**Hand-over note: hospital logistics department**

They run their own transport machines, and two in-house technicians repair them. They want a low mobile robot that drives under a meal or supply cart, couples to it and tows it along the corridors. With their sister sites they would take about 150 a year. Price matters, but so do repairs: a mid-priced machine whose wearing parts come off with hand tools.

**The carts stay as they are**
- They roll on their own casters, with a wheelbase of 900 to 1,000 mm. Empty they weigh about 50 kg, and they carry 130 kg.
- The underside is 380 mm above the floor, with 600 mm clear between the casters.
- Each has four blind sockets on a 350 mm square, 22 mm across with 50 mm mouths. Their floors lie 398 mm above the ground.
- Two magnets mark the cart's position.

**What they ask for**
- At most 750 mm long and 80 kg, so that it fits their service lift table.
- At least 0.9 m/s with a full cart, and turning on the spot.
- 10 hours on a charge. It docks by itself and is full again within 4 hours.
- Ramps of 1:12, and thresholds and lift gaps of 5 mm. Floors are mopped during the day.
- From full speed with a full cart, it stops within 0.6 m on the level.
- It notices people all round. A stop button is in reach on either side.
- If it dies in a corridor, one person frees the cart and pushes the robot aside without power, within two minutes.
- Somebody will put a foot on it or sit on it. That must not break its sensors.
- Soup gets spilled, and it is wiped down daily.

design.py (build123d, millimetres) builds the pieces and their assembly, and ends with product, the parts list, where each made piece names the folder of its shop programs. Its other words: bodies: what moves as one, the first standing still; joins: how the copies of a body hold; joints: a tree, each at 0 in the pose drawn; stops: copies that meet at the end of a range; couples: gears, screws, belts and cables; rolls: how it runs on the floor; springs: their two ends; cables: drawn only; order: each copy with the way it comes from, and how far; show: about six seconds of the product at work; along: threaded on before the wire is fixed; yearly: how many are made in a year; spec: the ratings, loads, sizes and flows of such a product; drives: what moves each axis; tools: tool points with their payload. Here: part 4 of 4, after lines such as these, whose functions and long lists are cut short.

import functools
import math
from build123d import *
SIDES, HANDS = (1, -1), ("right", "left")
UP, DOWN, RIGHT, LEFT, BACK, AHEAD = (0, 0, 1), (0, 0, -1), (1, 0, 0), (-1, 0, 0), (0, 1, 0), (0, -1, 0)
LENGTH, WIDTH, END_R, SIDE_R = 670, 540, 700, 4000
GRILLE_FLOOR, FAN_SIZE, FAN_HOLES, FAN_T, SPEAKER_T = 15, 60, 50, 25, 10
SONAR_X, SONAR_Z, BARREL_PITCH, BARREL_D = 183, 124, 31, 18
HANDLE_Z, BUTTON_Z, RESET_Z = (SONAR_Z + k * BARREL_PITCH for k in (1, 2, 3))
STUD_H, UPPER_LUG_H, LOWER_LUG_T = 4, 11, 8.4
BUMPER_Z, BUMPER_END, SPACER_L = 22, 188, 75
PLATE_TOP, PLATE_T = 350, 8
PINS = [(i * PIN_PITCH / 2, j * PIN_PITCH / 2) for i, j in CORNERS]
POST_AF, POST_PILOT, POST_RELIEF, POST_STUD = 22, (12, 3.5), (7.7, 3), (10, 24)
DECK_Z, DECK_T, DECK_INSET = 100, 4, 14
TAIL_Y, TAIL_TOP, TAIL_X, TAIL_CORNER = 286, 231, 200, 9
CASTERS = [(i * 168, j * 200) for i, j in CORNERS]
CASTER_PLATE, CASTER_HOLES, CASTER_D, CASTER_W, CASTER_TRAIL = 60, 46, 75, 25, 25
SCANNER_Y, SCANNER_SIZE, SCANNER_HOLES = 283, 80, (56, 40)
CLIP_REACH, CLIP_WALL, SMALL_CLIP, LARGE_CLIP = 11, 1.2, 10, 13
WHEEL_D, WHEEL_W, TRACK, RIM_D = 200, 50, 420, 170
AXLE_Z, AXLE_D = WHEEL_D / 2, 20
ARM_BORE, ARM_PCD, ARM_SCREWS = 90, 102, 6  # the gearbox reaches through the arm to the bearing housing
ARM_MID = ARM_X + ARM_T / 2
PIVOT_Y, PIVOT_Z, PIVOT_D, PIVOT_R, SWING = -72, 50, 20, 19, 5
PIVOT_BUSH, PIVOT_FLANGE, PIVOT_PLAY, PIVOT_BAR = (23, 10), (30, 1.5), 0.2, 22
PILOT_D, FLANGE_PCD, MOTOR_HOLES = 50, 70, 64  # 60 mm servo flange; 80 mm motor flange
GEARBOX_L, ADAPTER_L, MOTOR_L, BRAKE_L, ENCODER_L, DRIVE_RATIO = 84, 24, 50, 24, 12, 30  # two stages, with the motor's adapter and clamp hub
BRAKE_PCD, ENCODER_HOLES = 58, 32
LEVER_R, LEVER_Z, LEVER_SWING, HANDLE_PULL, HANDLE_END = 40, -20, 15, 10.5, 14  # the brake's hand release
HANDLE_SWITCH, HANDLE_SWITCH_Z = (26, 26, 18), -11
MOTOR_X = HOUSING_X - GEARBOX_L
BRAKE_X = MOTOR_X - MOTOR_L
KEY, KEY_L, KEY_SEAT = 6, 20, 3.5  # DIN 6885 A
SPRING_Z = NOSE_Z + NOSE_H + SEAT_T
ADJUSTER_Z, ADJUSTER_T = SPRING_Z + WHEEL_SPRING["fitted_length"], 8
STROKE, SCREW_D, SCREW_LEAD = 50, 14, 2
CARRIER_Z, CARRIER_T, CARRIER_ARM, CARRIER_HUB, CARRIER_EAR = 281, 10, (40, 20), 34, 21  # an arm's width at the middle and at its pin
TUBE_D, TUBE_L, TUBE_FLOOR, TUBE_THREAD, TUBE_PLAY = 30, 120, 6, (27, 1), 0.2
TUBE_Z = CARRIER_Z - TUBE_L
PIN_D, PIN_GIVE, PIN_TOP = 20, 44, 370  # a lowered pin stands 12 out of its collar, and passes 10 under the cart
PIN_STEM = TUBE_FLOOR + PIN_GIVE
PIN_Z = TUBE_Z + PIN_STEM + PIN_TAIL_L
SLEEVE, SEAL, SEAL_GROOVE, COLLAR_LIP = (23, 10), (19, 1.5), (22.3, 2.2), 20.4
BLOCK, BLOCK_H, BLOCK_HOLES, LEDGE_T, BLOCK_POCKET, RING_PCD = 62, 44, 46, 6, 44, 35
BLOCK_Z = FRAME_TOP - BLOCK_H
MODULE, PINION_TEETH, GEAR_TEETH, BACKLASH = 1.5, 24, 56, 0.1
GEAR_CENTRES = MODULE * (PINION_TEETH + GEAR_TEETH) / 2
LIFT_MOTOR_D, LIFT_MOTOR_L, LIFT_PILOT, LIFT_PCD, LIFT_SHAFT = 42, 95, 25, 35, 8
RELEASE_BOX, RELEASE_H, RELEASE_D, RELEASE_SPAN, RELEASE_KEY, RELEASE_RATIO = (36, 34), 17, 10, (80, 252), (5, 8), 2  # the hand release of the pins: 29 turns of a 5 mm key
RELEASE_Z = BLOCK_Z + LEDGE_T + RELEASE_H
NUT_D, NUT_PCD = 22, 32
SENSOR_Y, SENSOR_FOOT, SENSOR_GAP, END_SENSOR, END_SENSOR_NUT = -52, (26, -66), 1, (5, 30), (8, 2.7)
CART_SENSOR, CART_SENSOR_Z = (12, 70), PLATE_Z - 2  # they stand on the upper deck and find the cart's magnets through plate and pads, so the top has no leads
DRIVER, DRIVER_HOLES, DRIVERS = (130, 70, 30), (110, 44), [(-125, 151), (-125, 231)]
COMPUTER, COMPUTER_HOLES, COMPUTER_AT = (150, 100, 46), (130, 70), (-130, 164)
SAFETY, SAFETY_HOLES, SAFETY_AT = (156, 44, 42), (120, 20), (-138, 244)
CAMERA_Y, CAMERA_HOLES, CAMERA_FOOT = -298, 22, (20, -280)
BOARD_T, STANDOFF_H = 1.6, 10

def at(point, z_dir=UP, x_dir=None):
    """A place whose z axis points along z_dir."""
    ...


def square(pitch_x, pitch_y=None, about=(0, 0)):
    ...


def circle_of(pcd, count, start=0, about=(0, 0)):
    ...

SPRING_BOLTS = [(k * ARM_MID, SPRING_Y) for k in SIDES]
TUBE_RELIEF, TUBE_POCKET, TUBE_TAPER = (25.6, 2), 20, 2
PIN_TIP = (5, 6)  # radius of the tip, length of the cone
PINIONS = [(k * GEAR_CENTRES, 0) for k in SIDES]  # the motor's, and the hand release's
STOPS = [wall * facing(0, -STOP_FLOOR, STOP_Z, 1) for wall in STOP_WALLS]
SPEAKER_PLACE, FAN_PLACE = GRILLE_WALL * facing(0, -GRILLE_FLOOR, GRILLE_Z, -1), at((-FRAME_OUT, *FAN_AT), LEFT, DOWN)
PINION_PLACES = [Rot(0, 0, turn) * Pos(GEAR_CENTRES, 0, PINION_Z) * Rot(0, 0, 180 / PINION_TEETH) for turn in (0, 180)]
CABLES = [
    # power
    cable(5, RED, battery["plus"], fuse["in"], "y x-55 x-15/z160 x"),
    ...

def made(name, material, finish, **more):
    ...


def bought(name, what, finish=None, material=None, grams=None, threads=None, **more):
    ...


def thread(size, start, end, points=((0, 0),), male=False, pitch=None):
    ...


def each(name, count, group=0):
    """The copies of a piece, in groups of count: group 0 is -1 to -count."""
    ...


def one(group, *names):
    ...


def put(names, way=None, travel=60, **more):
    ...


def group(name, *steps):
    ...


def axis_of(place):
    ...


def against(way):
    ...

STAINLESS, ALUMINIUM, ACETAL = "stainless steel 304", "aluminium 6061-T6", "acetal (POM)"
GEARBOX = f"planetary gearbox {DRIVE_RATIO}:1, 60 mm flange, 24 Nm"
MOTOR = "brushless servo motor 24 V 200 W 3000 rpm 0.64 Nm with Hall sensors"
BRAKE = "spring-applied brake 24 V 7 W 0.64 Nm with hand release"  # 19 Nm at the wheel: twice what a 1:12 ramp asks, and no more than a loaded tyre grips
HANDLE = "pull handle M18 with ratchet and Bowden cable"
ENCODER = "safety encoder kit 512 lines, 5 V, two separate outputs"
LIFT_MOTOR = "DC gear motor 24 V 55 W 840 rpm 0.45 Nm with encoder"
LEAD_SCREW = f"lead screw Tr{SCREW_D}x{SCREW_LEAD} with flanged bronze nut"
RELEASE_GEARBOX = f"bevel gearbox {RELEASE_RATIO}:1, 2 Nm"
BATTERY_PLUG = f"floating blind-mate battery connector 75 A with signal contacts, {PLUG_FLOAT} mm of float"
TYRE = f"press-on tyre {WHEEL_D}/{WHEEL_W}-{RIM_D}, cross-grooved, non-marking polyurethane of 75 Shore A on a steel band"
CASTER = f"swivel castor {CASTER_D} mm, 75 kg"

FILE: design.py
SCREWS = {
    "ISO7380 M3x5": ("Camera bracket screw", "Clip screw"), "ISO7380 M3x6": ("Neck screw", "Camera screw", "Board screw", "Box screw"),
    "ISO7380 M3x8": ("Ring screw", "Plug screw"), "ISO7380 M3x14": ("Speaker screw",), "ISO7380 M3x16": ("Encoder screw", "Pin sensor screw"), "ISO7380 M3x30": ("Guard screw",),
    "ISO7380 M4x6": ("Sensor bracket screw", "Liner screw with thread lock", "Lid screw"), "ISO7380 M4x8": ("Floor screw",),
    "ISO7380 M4x10": ("Brake screw", "Bush screw", "Unit screw with nylon patch"), "ISO7380 M4x12": ("Lift motor screw", "Cover screw", "Hatch screw", "Gear cover screw with thread lock"),
    "ISO7380 M4x30": ("Light screw",), "ISO7380 M5x12": ("Bumper screw", "Strap screw", "Skid screw with thread lock"), "ISO7380 M8x20": ("Wheel screw with thread lock",),
    "ISO4762 M4x6": ("Cover stud with thread lock",), "ISO4762 M5x16": ("Motor screw", "Gearbox screw"), "ISO4762 M5x35": ("Housing screw",),
    "ISO4762 M6x12": ("Retainer screw", "Caster screw with thread lock"), "ISO4762 M6x16": ("Pivot screw with thread lock",), "ISO4762 M6x20": ("Seat screw",),
    "ISO10642 M4x10": ("Rail screw with thread lock", "Strip screw with thread lock"), "ISO10642 M5x12": ("Standoff screw with thread lock", "Scanner screw", "Lift housing screw"),
    "ISO10642 M5x16": ("Contact block screw", "Carrier screw"), "ISO10642 M6x25": ("Nose screw",),
    "ISO4026 M4x6": ("Gear set screw with thread lock", "Pivot set screw with thread lock"), "ISO4017 M10x80": ("Spring bolt",), "ISO4035 M10": ("Spring lock nut",),
    "ISO4035 M5x0.5": ("End sensor nut",), "ISO4032 M6": ("Contact nut",), "ISO7040 M5": ("Strap nut",), "ISO7040 M6": ("Lug nut",), "ISO7040 M8": ("Gear nut",), "ISO7040 M10": ("Post nut",),
    "INSERT M3x4": ("Grille insert",), "ISO7089 M3": ("Neck washer",),
    "BEARING 6004": ("Wheel bearing outer", "Wheel bearing inner"), "BEARING 6000": ("Lift bearing outer", "Lift bearing inner"),
}
PIECES = [
    *[made(name, "ABS", "white plastic") for name in ("Front cover", "Rear cover", "Right cover", "Left cover", "Battery hatch", "Stop cup")],
    *[made(name, "ABS", "grey plastic") for name in ("Hatch block", "Upper lug", "Lower lug", "Side lug", "Grille frame")],
    made("Neck", "ABS", "black plastic"), made("Light guide", "acrylic", "#5fe07a plastic"), made("Gear cover", "PA12", "grey plastic"),
    made("Top plate", ALUMINIUM, "#2c2c2c paint"), made("Pin collar", ALUMINIUM, "#0c0c0c paint"), made("Sensor pad", ACETAL, "#0c0c0c plastic"),
    *[made(name, STAINLESS, "stainless steel") for name in ("Front deck", "Rear deck", "Motor tunnel", "Right frame", "Left frame", "Front bulkhead", "Rear bulkhead", "Stop fork", "Sensor tab",
                                                            "Camera bracket", "Sensor bracket", "Battery retainer", "Wheel washer", "Bearing ring", "Loom bar")],
    made("Notch liner", "steel DC01", "black paint"), made("Bumper carrier", "mild steel S235", "black paint"),
    *[made(name, "aluminium 5052-H32", "aluminium") for name in ("Upper deck", "Service lid")],
    *[made(name, ALUMINIUM, "aluminium") for name in ("Swing arm", "Pivot block", "Caster pad", "Bearing housing", "Wheel rim", "Lift housing", "Spring seat")],
    made("Pin carrier", "structural steel S355", "zinc steel", threads=thread(TUBE_THREAD[0], 0, CARRIER_T, PINS, pitch=TUBE_THREAD[1])),
    made("Guide tube", ALUMINIUM, "aluminium", threads=thread(TUBE_THREAD[0], TUBE_L + TUBE_RELIEF[1], TUBE_L + CARRIER_T, male=True, pitch=TUBE_THREAD[1])),
    *[made(name, "stainless steel 303", "stainless steel") for name in ("Pivot shaft", "Release shaft", "Bearing spacer", "Wheel spacer", "Preload nut")],
    made("Plate post", "stainless steel 303", "stainless steel", threads=thread(POST_STUD[0], -POST_PILOT[1] - POST_RELIEF[1], -POST_STUD[1], male=True)),
    made("Axle", "alloy steel 42CrMo4", "blackened steel"), made("Lift gear", "steel C45", "blackened steel"), made("Lift pinion", "steel C45", "blackened steel"),
    made("Coupling pin", "stainless steel 420", "blackened steel"), made("Wheel spring", "spring steel", "zinc steel"), made("Pin spring", "spring steel", "zinc steel"),
    *[made(name, ACETAL, "white plastic") for name in ("Guide bush", "Battery rail", "Battery strip")], *[made(name, ACETAL, "black plastic") for name in ("Contact block", "Skid")],
    made("Charging contact", "copper", "nickel"), made("Battery pad", "foam", "black rubber"),
    made("Control board", "FR4", "green plastic"), made("Light board", "FR4", "white plastic"),
    *[bought(name, what) for what, names in SCREWS.items() for name in names],
    bought("Plate screw", "ISO10642 M8x20", "blackened steel"), bought("Pad screw", "ISO10642 M4x10", "blackened steel"), bought("Collar screw", "ISO7380 M4x12", "blackened steel"),
    *[bought(name, "CLINCH M6", "stainless steel", "hardened stainless steel") for name in ("Retainer nut", "Caster nut")],  # type SP, for stainless sheet
    bought("Pin stem", f"shoulder screw ISO 7379 8x{PIN_STEM} M6 with thread lock", "blackened steel", "steel", 27, thread(6, -PIN_STEM, -PIN_STEM - 11, male=True)),
    bought("Wheel key", f"parallel key DIN 6885 A {KEY}x{KEY}x{KEY_L}", "steel", "steel", 5),
    bought("Bearing circlip", "circlip DIN 472 42x1.75", "blackened steel", "spring steel", 5, flexible=True),
    bought("Pivot clip", "E-clip DIN 6799 15", "blackened steel", "spring steel", 3),
    bought("Post washer", "washer ISO 7093 10.5x30x2.5, stainless", "stainless steel", STAINLESS, 12),
    bought("Pivot bush", f"flanged polymer plain bearing {PIVOT_D}x{PIVOT_BUSH[0]}x{PIVOT_BUSH[1] + PIVOT_FLANGE[1]}", "dark grey plastic", ACETAL, 2),
    bought("Release bush", f"polymer clip bearing {RELEASE_D} for 3 mm sheet", "dark grey plastic", ACETAL, 1),
    bought("Contact washer", "washer ISO 7093 6.4x18x1.6, stainless", "stainless steel", STAINLESS, 3), bought("Cable lug", "tinned crimp lug M6 for 4 mm2", "nickel", "copper", 3),
    bought("Neck seal", "self-adhesive closed-cell EPDM sponge strip", "black rubber", "foam", 15),
    bought("Bumper", "safety edge 24 V, switching strip in an EPDM profile with 8k2 end resistor", "black rubber", "rubber", 90),
    bought("Collar sleeve", f"steel-backed PTFE plain bearing {PIN_D}x{SLEEVE[0]}x{SLEEVE[1]}", "blackened steel", "steel", 7), bought("Pin seal", f"ORING {SEAL[0]}x{SEAL[1]}"),
    *[bought(name, f"nylon P-clip {bore} for M3", "black plastic", "PA6", 1) for name, bore in (("Small cable clip", SMALL_CLIP), ("Large cable clip", LARGE_CLIP))],
    bought("Rubber buffer", "rubber buffer 20x10 with M6 stud", "black rubber", "rubber", 9, thread(6, 0, -10, male=True)),
    bought("Wall grommet", "cable grommet 32 for 3 mm", "black rubber", "rubber", 5), bought("Deck grommet", "cable grommet 32 for 4 mm", "black rubber", "rubber", 5),
    bought("Static strap", "conductive rubber earthing strap", "black rubber", "rubber", 6),
    bought("Board standoff", "hexagon standoff M3x10, male and female", "brass", "brass", 2, thread(3, 0, -6, male=True) + thread(3, STANDOFF_H, STANDOFF_H - 7)),
    bought("Bumper standoff", f"hexagon standoff M5x{SPACER_L}, female at both ends", "blackened steel", "steel", 50, thread(5, 0, 11) + thread(5, SPACER_L, SPACER_L - 11)),
    bought("Light spacer", "nylon spacer 4.3x10x14", "white plastic", "PA6", 1),
    bought("Barrel nut", "panel nut M18x1", "nickel", "brass", 8, thread(BARREL_D, 0, 4, pitch=1)),
    bought("Cart sensor nut", "panel nut M12x1", "nickel", "brass", 4, thread(12, 0, 4, pitch=1)),
    bought("Tyre", TYRE, "dark grey rubber", "rubber", 405), bought("Tyre band", TYRE, "steel", "steel", 530),
    bought("Caster plate", CASTER, "zinc steel", "steel", 120), bought("Caster fork", CASTER, "zinc steel", "steel", 190), bought("Caster wheel", CASTER, "dark grey rubber", "rubber", 130),
    bought("Gearbox", GEARBOX, "aluminium", "steel", 880, thread(5, 0, -12, circle_of(FLANGE_PCD, 4, 45)) + thread(5, -GEARBOX_L, 12 - GEARBOX_L, square(MOTOR_HOLES))),
    bought("Gearbox output", GEARBOX, "steel", "steel", 260), bought("Gearbox input", GEARBOX, "steel", "steel", 110),
    bought("Drive motor", MOTOR, "black paint", "steel", 1000, thread(4, -MOTOR_L, 9 - MOTOR_L, circle_of(BRAKE_PCD, 3, 30))), bought("Drive rotor", MOTOR, "steel", "steel", 390),
    bought("Brake", BRAKE, "zinc steel", "steel", 330, thread(3, -BRAKE_L, 7 - BRAKE_L, circle_of(ENCODER_HOLES, 2, 135))), bought("Brake disc", BRAKE, "steel", "steel", 35),
    bought("Brake lever", BRAKE, "zinc steel", "steel", 12),
    bought("Encoder", ENCODER, "black plastic", "PC", 20), bought("Encoder disc", ENCODER, "aluminium", "aluminium", 3),
    bought("Lift motor", LIFT_MOTOR, "zinc steel", "steel", 520, thread(4, 0, 8, circle_of(LIFT_PCD, 4, 45))), bought("Lift motor shaft", LIFT_MOTOR, "steel", "steel", 70),
    bought("Release gearbox", RELEASE_GEARBOX, "aluminium", "aluminium", 90, thread(4, 0, 8, circle_of(LIFT_PCD, 4, 45))),
    bought("Release gearbox output", RELEASE_GEARBOX, "steel", "steel", 20), bought("Release gearbox input", RELEASE_GEARBOX, "steel", "steel", 45),
    bought("Handle barrel", HANDLE, "stainless steel", "steel", 60, thread(BARREL_D, 0, -24, male=True, pitch=1)), bought("Brake release handle", HANDLE, "red plastic", "steel", 30),
    bought("Handle switch", "position switch block for the M18 pull handle, two NC contacts 24 V 1 A", "black plastic", "PA6", 20, thread(BARREL_D, 0, -24 - HANDLE_SWITCH_Z, pitch=1)),
    bought("Lead screw", LEAD_SCREW, "steel", "steel", 120, thread(8, -12, 0.5, male=True)),
    bought("Lead nut", LEAD_SCREW, "bronze", "phosphor bronze", 105, thread(5, 0, -6, circle_of(NUT_PCD, 4))),
    bought("End sensor", "inductive proximity sensor M5 24 V, 1.5 mm on all metals", "nickel", "brass", 6, thread(END_SENSOR[0], 0, -END_SENSOR[1], male=True, pitch=0.5)),
    bought("Pin sensor", "optical distance sensor 24 V, 10 to 80 mm, output 0 to 10 V", "dark grey plastic", "ABS", 15),
    bought("Cart sensor", "magnetic proximity sensor M12 24 V, 60 mm", "nickel", "brass", 35, thread(CART_SENSOR[0], 0, -CART_SENSOR[1], male=True, pitch=1)),
    bought("Safety scanner", "safety laser scanner 24 V 4 W with range data over Ethernet", "#161616 plastic", "PC", 650, thread(5, 0, -10, square(*SCANNER_HOLES))),
    bought("Camera", "USB camera with lens 5 V 1 W", "#202020 paint", "aluminium", 70, thread(3, 0, 6, square(CAMERA_HOLES))),
    bought("Sonar", "ultrasonic sensor M18 24 V", "dark grey plastic", "PBT-GF30", 30, thread(BARREL_D, 0, -24, male=True, pitch=1)),
    *[bought(name, "push button M18 24 V", "stainless steel", "steel", 35, thread(BARREL_D, 0, -24, male=True, pitch=1)) for name in ("Power button", "Brake release button", "Reset button")],
    bought("Emergency stop button", "emergency stop mushroom head 40 mm for a 22.3 hole", "#b4161e plastic", "PA6", 30, thread(22, 0, -15, male=True, pitch=1)),
    bought("Stop contacts", "emergency stop switch block, two NC contacts 24 V 3 A", "black plastic", "PA6", 35, thread(22, 0, -13, pitch=1)),
    bought("Speaker", "speaker 60 mm 8 ohm 3 W", "dark grey plastic", "ABS", 60), bought("Fan", f"fan {FAN_SIZE}x{FAN_T} 24 V 2 W", "black plastic", "PBT-GF30", 60),
    bought("Finger guard", "finger guard 60 mm", "black plastic", "PA6", 5),
    bought("Battery", "LiFePO4 battery pack 25.6 V 50 Ah with protection board (BMS), thermistor and CAN", "#2a4a7a paint", "steel", 13000),
    bought("Battery plug", BATTERY_PLUG, "black plastic", "PBT-GF30", 80), bought("Plug frame", BATTERY_PLUG, "black plastic", "PBT-GF30", 45),
    bought("Motor driver", "servo drive 24 V 12 A, 25 A peak, with logic supply, CAN and safe torque off", "dark grey paint", "aluminium", 380, thread(4, 0, 10, square(*DRIVER_HOLES))),
    bought("Computer", "fanless computer 12 V 20 W with two LAN ports and IMU", "black paint", "aluminium", 1100, thread(4, 0, 10, square(*COMPUTER_HOLES))),
    bought("Safety controller", "safety controller 24 V 4 W, two channels, with speed monitor and a force-guided relay output of 6 A", "yellow plastic", "PC", 380, thread(4, 0, 10, square(*SAFETY_HOLES))),
    bought("Contactor", "DC contactor 50 A with mirror contact, coil 24 V 2 W with suppressor", "black plastic", "PA6", 140),
    bought("Precharge resistor", "wirewound resistor 22 ohm 25 W in an aluminium case", "aluminium", "aluminium", 25),
    bought("Fuse holder", "fuse holder with fuses of 40 A, 25 A and 7.5 A", "red plastic", "PA6", 60), bought("Ground bar", "bus bar 100 A with cover", "black plastic", "PA6", 70),
    bought("Converter", "DC/DC converter 24 V to 12 V 60 W", "aluminium", "aluminium", 190), bought("Radio", "USB wireless LAN radio with inner antennas 5 V 2 W", "light grey plastic", "ABS", 80),
]

BODIES = {"chassis": []}
JOINTS, JOINS, COUPLES, END_STOPS, SPRINGS, MOTOR_DRIVES, DRIVE_STEPS, SPRING_STEPS, WHEEL_STEPS = ([] for _ in range(9))
for n, (k, hand) in enumerate(zip(SIDES, HANDS)):
    out, inward, hub = (k, 0, 0), (-k, 0, 0), [k * TRACK / 2, 0, AXLE_Z]
    arm, wheel, rotor, lever, handle = (f"{hand} {name}" for name in ("arm", "wheel", "rotor", "brake lever", "brake handle"))
    outer_rings, inner_rings, bushes, buffers = (each(name, 2, n) for name in ("Wheel bearing outer", "Wheel bearing inner", "Pivot bush", "Rubber buffer"))
    BODIES[arm] = [*one(n, "Swing arm", "Bearing housing", "Bearing circlip", "Gearbox", "Drive motor", "Brake", "Encoder", "Spring seat", "Seat screw", "Caster pad"), *outer_rings, *bushes, *buffers,
                   *each("Housing screw", ARM_SCREWS, n), *each("Gearbox screw", 4, n), *each("Motor screw", 4, n), *each("Brake screw", 3, n), *each("Encoder screw", 2, n), *each("Nose screw", 2, n),
                   *one(2 * n + 1, "Caster plate"), *each("Caster screw with thread lock", 4, 2 * n + 1)]
    BODIES[wheel] = [*one(n, "Axle", "Bearing spacer", "Wheel spacer", "Wheel key", "Wheel rim", "Tyre band", "Tyre", "Wheel washer", "Wheel screw with thread lock", "Gearbox output"), *inner_rings]
    BODIES[rotor] = one(n, "Drive rotor", "Gearbox input", "Brake disc", "Encoder disc")
    BODIES[lever], BODIES[handle] = one(n, "Brake lever"), one(n, "Brake release handle")
    # The rocker swings only where the floor is uneven.
    JOINTS += [{"name": f"{hand} swing", "type": "hinge", "on": "chassis", "moves": arm, "at": [k * ARM_MID, PIVOT_Y, PIVOT_Z], "axis": RIGHT, "range": [-SWING, SWING]},
               {"name": wheel, "type": "hinge", "on": arm, "moves": wheel, "at": hub, "axis": RIGHT},
               {"name": rotor, "type": "hinge", "on": arm, "moves": rotor, "at": [k * MOTOR_X, 0, AXLE_Z], "axis": RIGHT},
               {"name": handle, "type": "slide", "on": "chassis", "moves": handle, "at": [k * SONAR_X, TAIL_Y, HANDLE_Z], "axis": BACK, "range": [0, HANDLE_PULL],
                "holds_by": one(n, "Brake release handle", "Handle barrel")},
               {"name": lever, "type": "hinge", "on": arm, "moves": lever, "at": [k * (BRAKE_X + LEVER_Z), 0, AXLE_Z], "axis": out, "range": [0, LEVER_SWING]}]
    JOINS += [*[[bush, *one(n, "Swing arm"), "press"] for bush in bushes], *[[ring, *one(n, "Axle"), "press"] for ring in inner_rings],
              [*one(n, "Tyre band", "Wheel rim"), "press"], [*one(n, "Bearing circlip", "Bearing housing"), "snap"], [*one(n, "Pivot clip"), "Pivot shaft-1", "snap"],
              # the brake's hub is a press fit; the gearbox grips the rotor's shaft with its own clamp hub, and the encoder with its own set screw
              *[[*one(n, name, "Drive rotor"), "press"] for name in ("Gearbox input", "Brake disc", "Encoder disc")]]
    COUPLES += [{"follows": rotor, "drive": wheel, "ratio": DRIVE_RATIO, "between": one(n, "Gearbox input", "Gearbox output"), "unit": True},
                {"follows": lever, "drive": handle, "ratio": LEVER_SWING / HANDLE_PULL, "cable": True}]
    END_STOPS += [{"joint": f"{hand} swing", "at": way * SWING, "between": [buffer, *one(n, "Stop fork")]} for way, buffer in zip(SIDES, buffers)]
    END_STOPS += [{"joint": handle, "at": end, "between": one(n, "Brake release handle", "Handle barrel")} for end in (0, HANDLE_PULL)]
    SPRINGS += [{"copy": f"Wheel spring-{n + 1}", "from": [arm, [*SPRING_BOLTS[n], SPRING_Z]], "to": ["chassis", [*SPRING_BOLTS[n], ADJUSTER_Z]]}]
    MOTOR_DRIVES += [{"joint": wheel, "by": one(n, "Drive motor", "Drive rotor"), "rated": 17, "peak": 35, "speed": 600, "brake": True}]
    DRIVE_STEPS += [
        group(f"{hand} hub", put(one(n, "Axle")), put([outer_rings[0], inner_rings[0]], out, 80), put(one(n, "Bearing spacer"), out), put([outer_rings[1], inner_rings[1]], out),
              put(one(n, "Bearing housing"), out, 90), put(one(n, "Bearing circlip"), inward)),
        # The rotor's front end stands on the anvil, and a sleeve through the brake's bore presses the hub home, so that no bearing takes the force.
        group(f"{hand} motor", put(one(n, "Drive motor", "Drive rotor")),
              put(one(n, "Brake", "Brake disc", "Brake lever"), inward), put(each("Brake screw", 3, n), inward, 30),
              put(one(n, "Encoder", "Encoder disc"), inward, 30), put(each("Encoder screw", 2, n), inward, 30)),
        group(f"{hand} drive", put(one(n, "Swing arm")), put(bushes[0], out, 30), put(bushes[1], inward, 30), put(buffers[0], UP, 30), put(buffers[1], DOWN, 30),
              put(one(n, "Spring seat"), UP, 30), put(one(n, "Seat screw"), UP, 30), put(f"@{hand} hub", out), put(each("Housing screw", ARM_SCREWS, n), inward),
              put(one(n, "Gearbox", "Gearbox output", "Gearbox input"), inward, 80), put(each("Gearbox screw", 4, n), out),
              put(f"@{hand} motor", inward), put(each("Motor screw", 4, n), inward, 90)),
        put(f"@{hand} drive", out, 280), put(one(n, "Pivot clip"), AHEAD, 30), put(one(n, "Caster pad"), DOWN), put(each("Nose screw", 2, n), DOWN, 30)]
    SPRING_STEPS += [put(one(n, "Wheel spring"), path=[[0, 0, 16], [100 * k, 0, 0]]), put(one(n, "Preload nut"), path=[[0, 0, 12], [100 * k, 0, 0]]),
                     put([f"Spring lock nut-{n + 1}", f"Spring lock nut-{n + 3}"], out), put(one(n, "Spring bolt"), UP, 90)]
    WHEEL_STEPS += [put(one(n, "Wheel spacer"), out), put(one(n, "Wheel key"), BACK, 20), group(f"{hand} tyre", put(one(n, "Wheel rim")), put(one(n, "Tyre band", "Tyre"), out, 80)),
                    put(f"@{hand} tyre", out, 90), put(one(n, "Wheel washer"), out, 20), put(one(n, "Wheel screw with thread lock"), out, 30)]

for n, ((x, y), holder) in enumerate(zip(CASTERS, ("chassis", "right arm", "chassis", "left arm"))):
    swivel, roller = f"caster swivel {n + 1}", f"caster wheel {n + 1}"
    BODIES[swivel], BODIES[roller] = one(n, "Caster fork"), one(n, "Caster wheel")
    JOINTS += [{"name": swivel, "type": "hinge", "on": holder, "moves": swivel, "at": [x, y, DECK_Z - 10], "axis": UP},
               {"name": roller, "type": "hinge", "on": swivel, "moves": roller, "at": [x, y + CASTER_TRAIL, CASTER_D / 2], "axis": RIGHT}]

BODIES["carrier"] = ["Pin carrier-1", "Lead nut-1", *each("Carrier screw", 4), *each("Guide tube", 4)]
BODIES["lift screw"] = ["Lead screw-1", "Lift gear-1", "Gear set screw with thread lock-1", "Gear nut-1", *each("Lift bearing inner", 2)]
BODIES["lift rotor"] = ["Lift motor shaft-1", "Lift pinion-1", "Gear set screw with thread lock-2"]
BODIES["release pinion"] = ["Release gearbox output-1", "Lift pinion-2", "Gear set screw with thread lock-3"]
BODIES["release shaft"] = ["Release gearbox input-1", "Release shaft-1"]
JOINTS += [{"name": "lift", "type": "slide", "on": "chassis", "moves": "carrier", "at": [0, 0, CARRIER_Z], "axis": UP, "range": [0, STROKE]},
           *[{"name": name, "type": "hinge", "on": "chassis", "moves": name, "at": [x, y, BLOCK_Z + LEDGE_T], "axis": UP}
             for name, (x, y) in zip(("lift screw", "lift rotor", "release pinion"), ((0, 0), *PINIONS))],
           {"name": "release shaft", "type": "hinge", "on": "chassis", "moves": "release shaft", "at": [-GEAR_CENTRES, 0, RELEASE_Z], "axis": LEFT}]
COUPLES += [{"follows": "lift screw", "drive": "lift", "ratio": -360 / SCREW_LEAD, "between": ["Lead screw-1", "Lead nut-1"], "unit": True},
            *[{"follows": name, "drive": "lift screw", "ratio": -GEAR_TEETH / PINION_TEETH, "between": [pinion, "Lift gear-1"]}
              for name, pinion in zip(("lift rotor", "release pinion"), each("Lift pinion", 2))],
            {"follows": "release shaft", "drive": "release pinion", "ratio": 1 / RELEASE_RATIO, "between": ["Release gearbox input-1", "Release gearbox output-1"], "unit": True}]
END_STOPS += [{"joint": "lift", "at": 0, "between": ["Pin carrier-1", "Guide bush-1"]}, {"joint": "lift", "at": STROKE, "between": ["Guide tube-1", "Pin collar-1"]}]
MOTOR_DRIVES += [{"joint": "lift", "by": ["Lift motor-1", "Lift motor shaft-1"], "rated": 900, "peak": 1200, "speed": 12}]

for n, (x, y) in enumerate(PINS):
    pin = f"pin {n + 1}"
    BODIES[pin] = one(n, "Coupling pin", "Pin stem")
    JOINTS += [{"name": pin, "type": "slide", "on": "carrier", "moves": pin, "at": [x, y, PIN_Z], "axis": UP, "range": [-PIN_GIVE, 0], "after": {"lift": STROKE}}]
    END_STOPS += [{"joint": pin, "at": 0, "between": one(n, "Pin stem", "Guide tube")}, {"joint": pin, "at": -PIN_GIVE, "between": one(n, "Coupling pin", "Guide tube")}]
    SPRINGS += [{"copy": f"Pin spring-{n + 1}", "from": ["carrier", [x, y, TUBE_Z + TUBE_FLOOR]], "to": [pin, [x, y, PIN_Z]]}]
    JOINS += [[*one(n, "Collar sleeve", "Pin collar"), "press"]]

FRAMES, COVERS = ("Right frame-1", "Left frame-1"), ("Front cover-1", "Rear cover-1", "Right cover-1", "Left cover-1")
LUGS = [each("Upper lug", 2, n) + each("Lower lug" if n < 2 else "Side lug", 2, n % 2) for n in range(4)]
JOINS += [
    # TIG fillet welds
    *[[deck, other, "weld"] for deck in ("Front deck-1", "Rear deck-1") for other in ("Motor tunnel-1", *FRAMES)],
    *[[wall, frame, "weld"] for wall in ("Front bulkhead-1", "Rear bulkhead-1") for frame in FRAMES],
    ["Front bulkhead-1", "Front deck-1", "weld"], ["Rear bulkhead-1", "Rear deck-1", "weld"],
    *[[piece, frame, "weld"] for n, frame in enumerate(FRAMES) for piece in (*one(n, "Stop fork", "Sensor tab"), "Loom bar-1")],
    *[[nut, frame, "press"] for nut, frame in zip(each("Retainer nut", 2), FRAMES)], *[[nut, "Rear deck-1", "press"] for nut in each("Caster nut", 8)],
    *[[grommet, wall, "snap"] for grommet, wall in zip(each("Wall grommet", 9), (*[FRAMES[0]] * 2, *[FRAMES[1]] * 2, *["Front bulkhead-1"] * 3, *["Motor tunnel-1"] * 2))],
    *[[grommet, deck, "snap"] for grommet, deck in zip(each("Deck grommet", 3), ("Front deck-1", *["Upper deck-1"] * 2))], ["Release bush-1", "Left frame-1", "snap"],
    *[[lug, cover, "glue"] for cover, four in zip(COVERS, LUGS) for lug in four],
    *[[cup, cover, "glue"] for cup, cover in zip(each("Stop cup", 2), COVERS[2:])], ["Grille frame-1", "Right cover-1", "glue"],
    *[[insert, "Grille frame-1", "press"] for insert in each("Grille insert", 4)],  # melted in
    *[[*one(n, "Bumper", "Bumper carrier"), "glue"] for n in (0, 1)], ["Neck seal-1", "Neck-1", "glue"],
    ["Hatch block-1", "Battery hatch-1", "glue"], *[[pad, "Battery retainer-1", "glue"] for pad in each("Battery pad", 2)],
]

COVER_STEPS = []
for n, (cover, out) in enumerate(zip(COVERS, (AHEAD, BACK, RIGHT, LEFT))):
    steps, lifted = [put(cover), put(LUGS[n], against(out), 80)], []
    if n >= 2:
        m, stop, lifted = n - 2, axis_of(STOPS[n - 2]), [[0, 0, STUD_H + 1]]
        steps += [put(one(m, "Stop cup"), against(out)), put(one(m, "Emergency stop button"), stop), put(one(m, "Stop contacts"), against(stop))]
    if out == RIGHT:
        grille = axis_of(SPEAKER_PLACE)
        steps += [put("Grille frame-1", LEFT), put(each("Grille insert", 4), grille, 20), put("Speaker-1", grille), put(each("Speaker screw", 4), grille, 30)]
    COVER_STEPS += [group(f"cover {n + 1}", *steps), put(f"@cover {n + 1}", path=[*lifted, [200 * v for v in out]])]

ORDER = [
    # the weldment
    put("Motor tunnel-1"), put(["Front deck-1", "Rear deck-1"], UP), put(each("Caster nut", 8), UP, 20), put(list(FRAMES), UP, 200), put(["Front bulkhead-1", "Rear bulkhead-1"], UP, 200),
    put(one(0, "Stop fork", "Sensor tab"), RIGHT), put(one(1, "Stop fork", "Sensor tab"), LEFT), put("Loom bar-1", RIGHT, 280), put(each("Retainer nut", 2), AHEAD, 20),
    put(each("Wall grommet", 2), RIGHT, 20), put([*each("Wall grommet", 2, 1), "Release bush-1"], LEFT, 20), put(each("Wall grommet", 7)[4:] + ["Wall grommet-9"], AHEAD, 20),
    put("Wall grommet-8", BACK, 20), put("Deck grommet-1", UP, 20), put("Static strap-1", BACK, 20), put("Strap screw-1", BACK, 20), put("Strap nut-1", AHEAD, 20),
    put(["Small cable clip-1", *each("Large cable clip", 2)], RIGHT, 20), put([f"Clip screw-{n}" for n in (1, 5, 6)], RIGHT, 20),
    put(["Small cable clip-2", *each("Large cable clip", 2, 1)], LEFT, 20), put([f"Clip screw-{n}" for n in (2, 7, 8)], LEFT, 20),
    put("Large cable clip-5", DOWN, 20), put("Clip screw-9", DOWN, 20), put(each("Cover stud with thread lock", 4), UP, 20),
    *[put(names, path=[[0, 25, 0], [100 * k, 0, 0]]) for n, k in enumerate(SIDES) for names in (one(n, "Pin sensor"), each("Pin sensor screw", 2, n))],
    put("Fan-1", LEFT), put("Finger guard-1", LEFT, 20), put(each("Guard screw", 4), LEFT, 40),
    # under the decks
    group("pivot", put("Pivot shaft-1"), put("Pivot block-1", RIGHT, 100), put("Pivot block-2", LEFT, 100), put(each("Pivot set screw with thread lock", 2), DOWN, 15)),
    put("@pivot", DOWN, 80), put(each("Pivot screw with thread lock", 4), UP, 25),
    put(each("Bumper standoff", 8), DOWN, 20), put(each("Standoff screw with thread lock", 8), UP, 25),
    put(each("Safety scanner", 2), DOWN), put(each("Scanner screw", 8), UP, 25), put(each("Notch liner", 4), DOWN), put(each("Liner screw with thread lock", 8), DOWN, 20),
    *[step for n in (0, 1) for step in (group(f"contact {n + 1}", put(one(n, "Contact block")), put(one(n, "Charging contact"), BACK),
                                              *[put(name, AHEAD, 20) for name in one(n, "Contact washer", "Contact nut", "Cable lug", "Lug nut")]), put(f"@contact {n + 1}", DOWN))],
    put(each("Contact block screw", 4), UP, 25),
    # supply and controls
    put(each("Battery rail", 2), UP), put(each("Rail screw with thread lock", 4), UP, 25), put(["Battery plug-1", "Plug frame-1"], BACK), put(each("Plug screw", 2), BACK, 20),
    put(each("Battery strip", 2, 1), BACK, 20), put(each("Strip screw with thread lock", 4, 1), BACK, 20),
    put(each("Sonar", 2) + ["Power button-1", "Brake release button-1", "Reset button-1"], BACK), *[put(one(n, "Handle barrel", "Brake release handle"), BACK) for n in (0, 1)],
    *[put(names, path=[[0, -35, 0], [100 * k, 0, 0]]) for n, k in enumerate(SIDES) for names in (each("Barrel nut", 7)[n::2], one(n, "Handle switch"))],
    put(each("Board standoff", 6), BACK, 20), put("Control board-1", BACK, 20), put(each("Board screw", 6), BACK, 20),
    put(each("Board standoff", 3, 2), AHEAD, 20), put("Light board-1", AHEAD, 20), put(each("Board screw", 3, 2), AHEAD, 20),
    put([*each("Contactor", 2), "Precharge resistor-1", "Fuse holder-1", "Ground bar-1"], UP, 200), put(each("Floor screw", 10), UP, 25),
    put(["Motor driver-1", "Computer-1"], UP, 200), put(["Motor driver-2", "Safety controller-1"], UP, 100),
    put(each("Unit screw with nylon patch", 8), RIGHT, 15), put(each("Unit screw with nylon patch", 8, 1), LEFT, 15),
    group("camera", put("Camera bracket-1"), put("Camera-1", AHEAD), put(each("Camera screw", 4), BACK, 20)), put("@camera", AHEAD), put(each("Camera bracket screw", 2), UP, 20),
    put(["Converter-1", "Radio-1"], AHEAD), put(each("Box screw", 4), AHEAD, 20),
    *DRIVE_STEPS, *[put(one(n, "Caster plate", "Caster fork", "Caster wheel"), DOWN) for n in range(4)], put(each("Caster screw with thread lock", 16), DOWN, 90), *SPRING_STEPS,
    # the upper deck with the lift
    group("lift drive", put("Lift housing-1"), *[put(one(n, "Lift bearing outer", "Lift bearing inner"), UP) for n in (0, 1)], put("Bearing ring-1", UP), put(each("Ring screw", 3), UP),
          put(["Release gearbox-1", "Release gearbox output-1", "Release gearbox input-1"], UP), put(each("Lift motor screw", 4, 1), DOWN, 40),
          put(["Lead screw-1", "Lead nut-1"], UP, 100), put("Lift gear-1", DOWN), put("Gear nut-1", DOWN, 20), put("Gear set screw with thread lock-1", RIGHT, 15)),
    group("end sensors", put("Sensor bracket-1"), put(["End sensor nut-1", "End sensor nut-3"], BACK, 20), put(each("End sensor", 2), AHEAD), put(["End sensor nut-2", "End sensor nut-4"], AHEAD, 30)),
    group("carrier", put("Pin carrier-1"), put(each("Guide tube", 4), DOWN, 30), put(each("Pin spring", 4), UP, 130), put(each("Coupling pin", 4), UP, 100), put(each("Pin stem", 4), DOWN, 120)),
    group("upper deck", put("Upper deck-1"), put(each("Deck grommet", 3)[1:], UP, 20), put("@lift drive", DOWN, 120), put(each("Lift housing screw", 4), UP, 25),
          put(["Lift motor-1", "Lift motor shaft-1"], UP, 90), put(each("Lift motor screw", 4), DOWN, 40), put(each("Lift pinion", 2), DOWN, 40),
          *[put(f"Gear set screw with thread lock-{n + 2}", axis_of(place * at((0, 0, 0), RIGHT)), 15) for n, place in enumerate(PINION_PLACES)],
          put("Gear cover-1", DOWN, 90), put(each("Gear cover screw with thread lock", 4), DOWN, 40), put(each("Battery strip", 2), DOWN, 20), put(each("Strip screw with thread lock", 4), DOWN, 20),
          put(each("Guide bush", 4), DOWN, 20), put(each("Bush screw", 8), DOWN, 45), put("@carrier", UP, 180), put(each("Carrier screw", 4), UP, 25),
          put("@end sensors", UP), put(each("Sensor bracket screw", 2), UP, 20), put(each("Cart sensor", 2), DOWN, 80), put(each("Cart sensor nut", 2), UP, 70), put(each("Cart sensor nut", 2, 1), DOWN, 20),
          put(each("Small cable clip", 2, 1), DOWN, 20), put(each("Clip screw", 2, 1), DOWN, 20),
          put(each("Light spacer", 2), DOWN, 20), put("Light guide-1", DOWN, 20), put(each("Light screw", 2), DOWN, 40)),
    put("@upper deck", UP, 130), put(each("Plate post", 4), UP),
    *[put(each(name, 2, n), path=[[0, 0, -20], [120 * k, 0, 0]]) for n, k in enumerate(SIDES) for name in ("Post washer", "Post nut")],
    put("Release shaft-1", LEFT, 200), put("Service lid-1", UP), put(each("Lid screw", 4), UP, 20), *WHEEL_STEPS,
    # the outside
    *[step for n, out in enumerate((RIGHT, LEFT)) for step in (group(f"bumper {n + 1}", put(one(n, "Bumper carrier")), put(one(n, "Bumper"), out, 40)), put(f"@bumper {n + 1}", DOWN, 40))],
    put(each("Bumper screw", 6), DOWN, 20), put(each("Skid", 2), DOWN, 20), put(each("Skid screw with thread lock", 2), DOWN, 20),
    *COVER_STEPS, put(each("Cover screw", 8), UP, 25), put(each("Cover screw", 4, 2), DOWN, 100),
    group("top", put("Top plate-1"), put(each("Sensor pad", 2), UP, 20), put(each("Pad screw", 4), UP, 20),
          group("neck", put("Neck-1"), put("Neck seal-1", UP)), put("@neck", DOWN), put(each("Neck washer", 8), DOWN, 20), put(each("Neck screw", 8), DOWN, 20)),
    put("@top", UP, 100), put(each("Plate screw", 4), UP, 30),
    *[step for n in range(4) for step in (group(f"collar {n + 1}", put(one(n, "Pin collar")), put(one(n, "Pin seal"), UP, 30), put(one(n, "Collar sleeve"), UP, 30)),
                                          put(f"@collar {n + 1}", UP, 40))],
    put(each("Collar screw", 12), UP, 25),
    put("Battery-1", BACK, 300), group("retainer", put("Battery retainer-1"), put(each("Battery pad", 2), AHEAD, 20)), put("@retainer", BACK, 80), put(each("Retainer screw", 2), BACK),
    group("hatch", put("Battery hatch-1"), put("Hatch block-1", AHEAD)), put("@hatch", BACK, 80), put(each("Hatch screw", 2), BACK),
]

TOWED_KG, TOW_NEWTONS = 130, 350
product = {
    "name": "Hospital cart-towing mobile robot (AMR)",
    "yearly": 150,
    "pieces": {name: piece for entry in PIECES for name, piece in entry.items()},
    "bodies": BODIES,
    "joins": JOINS,
    "joints": JOINTS,
    "stops": END_STOPS,
    "couples": COUPLES,
    "springs": SPRINGS,
    "drives": MOTOR_DRIVES,
    # The payload rolls on the cart's own casters and is towed by the pins, which take 790 N of it; the plate doesn't carry it
    "tools": [{"on": "Top plate-1", "at": [0, 0, PLATE_TOP], "payload_kg": TOWED_KG}],
    "rolls": {"along": AHEAD, "wheels": [[f"{hand} wheel", f"Tyre-{n + 1}"] for n, hand in enumerate(HANDS)] + [[f"caster wheel {n}", f"Caster wheel-{n}"] for n in range(1, 5)]},
    "cables": CABLES,
    "order": ORDER,
    "show": [{"light": True, "seconds": 0.4}, {"move": {"roll": 350}, "seconds": 1.2}, {"move": {"lift": STROKE}, "seconds": 1.6}, {"move": {"roll": 1000}, "seconds": 2}, {"move": {"lift": 0}, "seconds": 1.4}],
    "spec": {"grams": 70000,
             "size": [WIDTH, LENGTH, PIN_TOP], "volts": 24, "watts": 110, "run_hours": 10,
             "loads": [{"on": f"Coupling pin-{n}", "newtons": TOW_NEWTONS / 2, "way": BACK, "at": [*PINS[n - 1], PIN_TOP - PIN_TIP[1]]} for n in (1, 3)]},
}
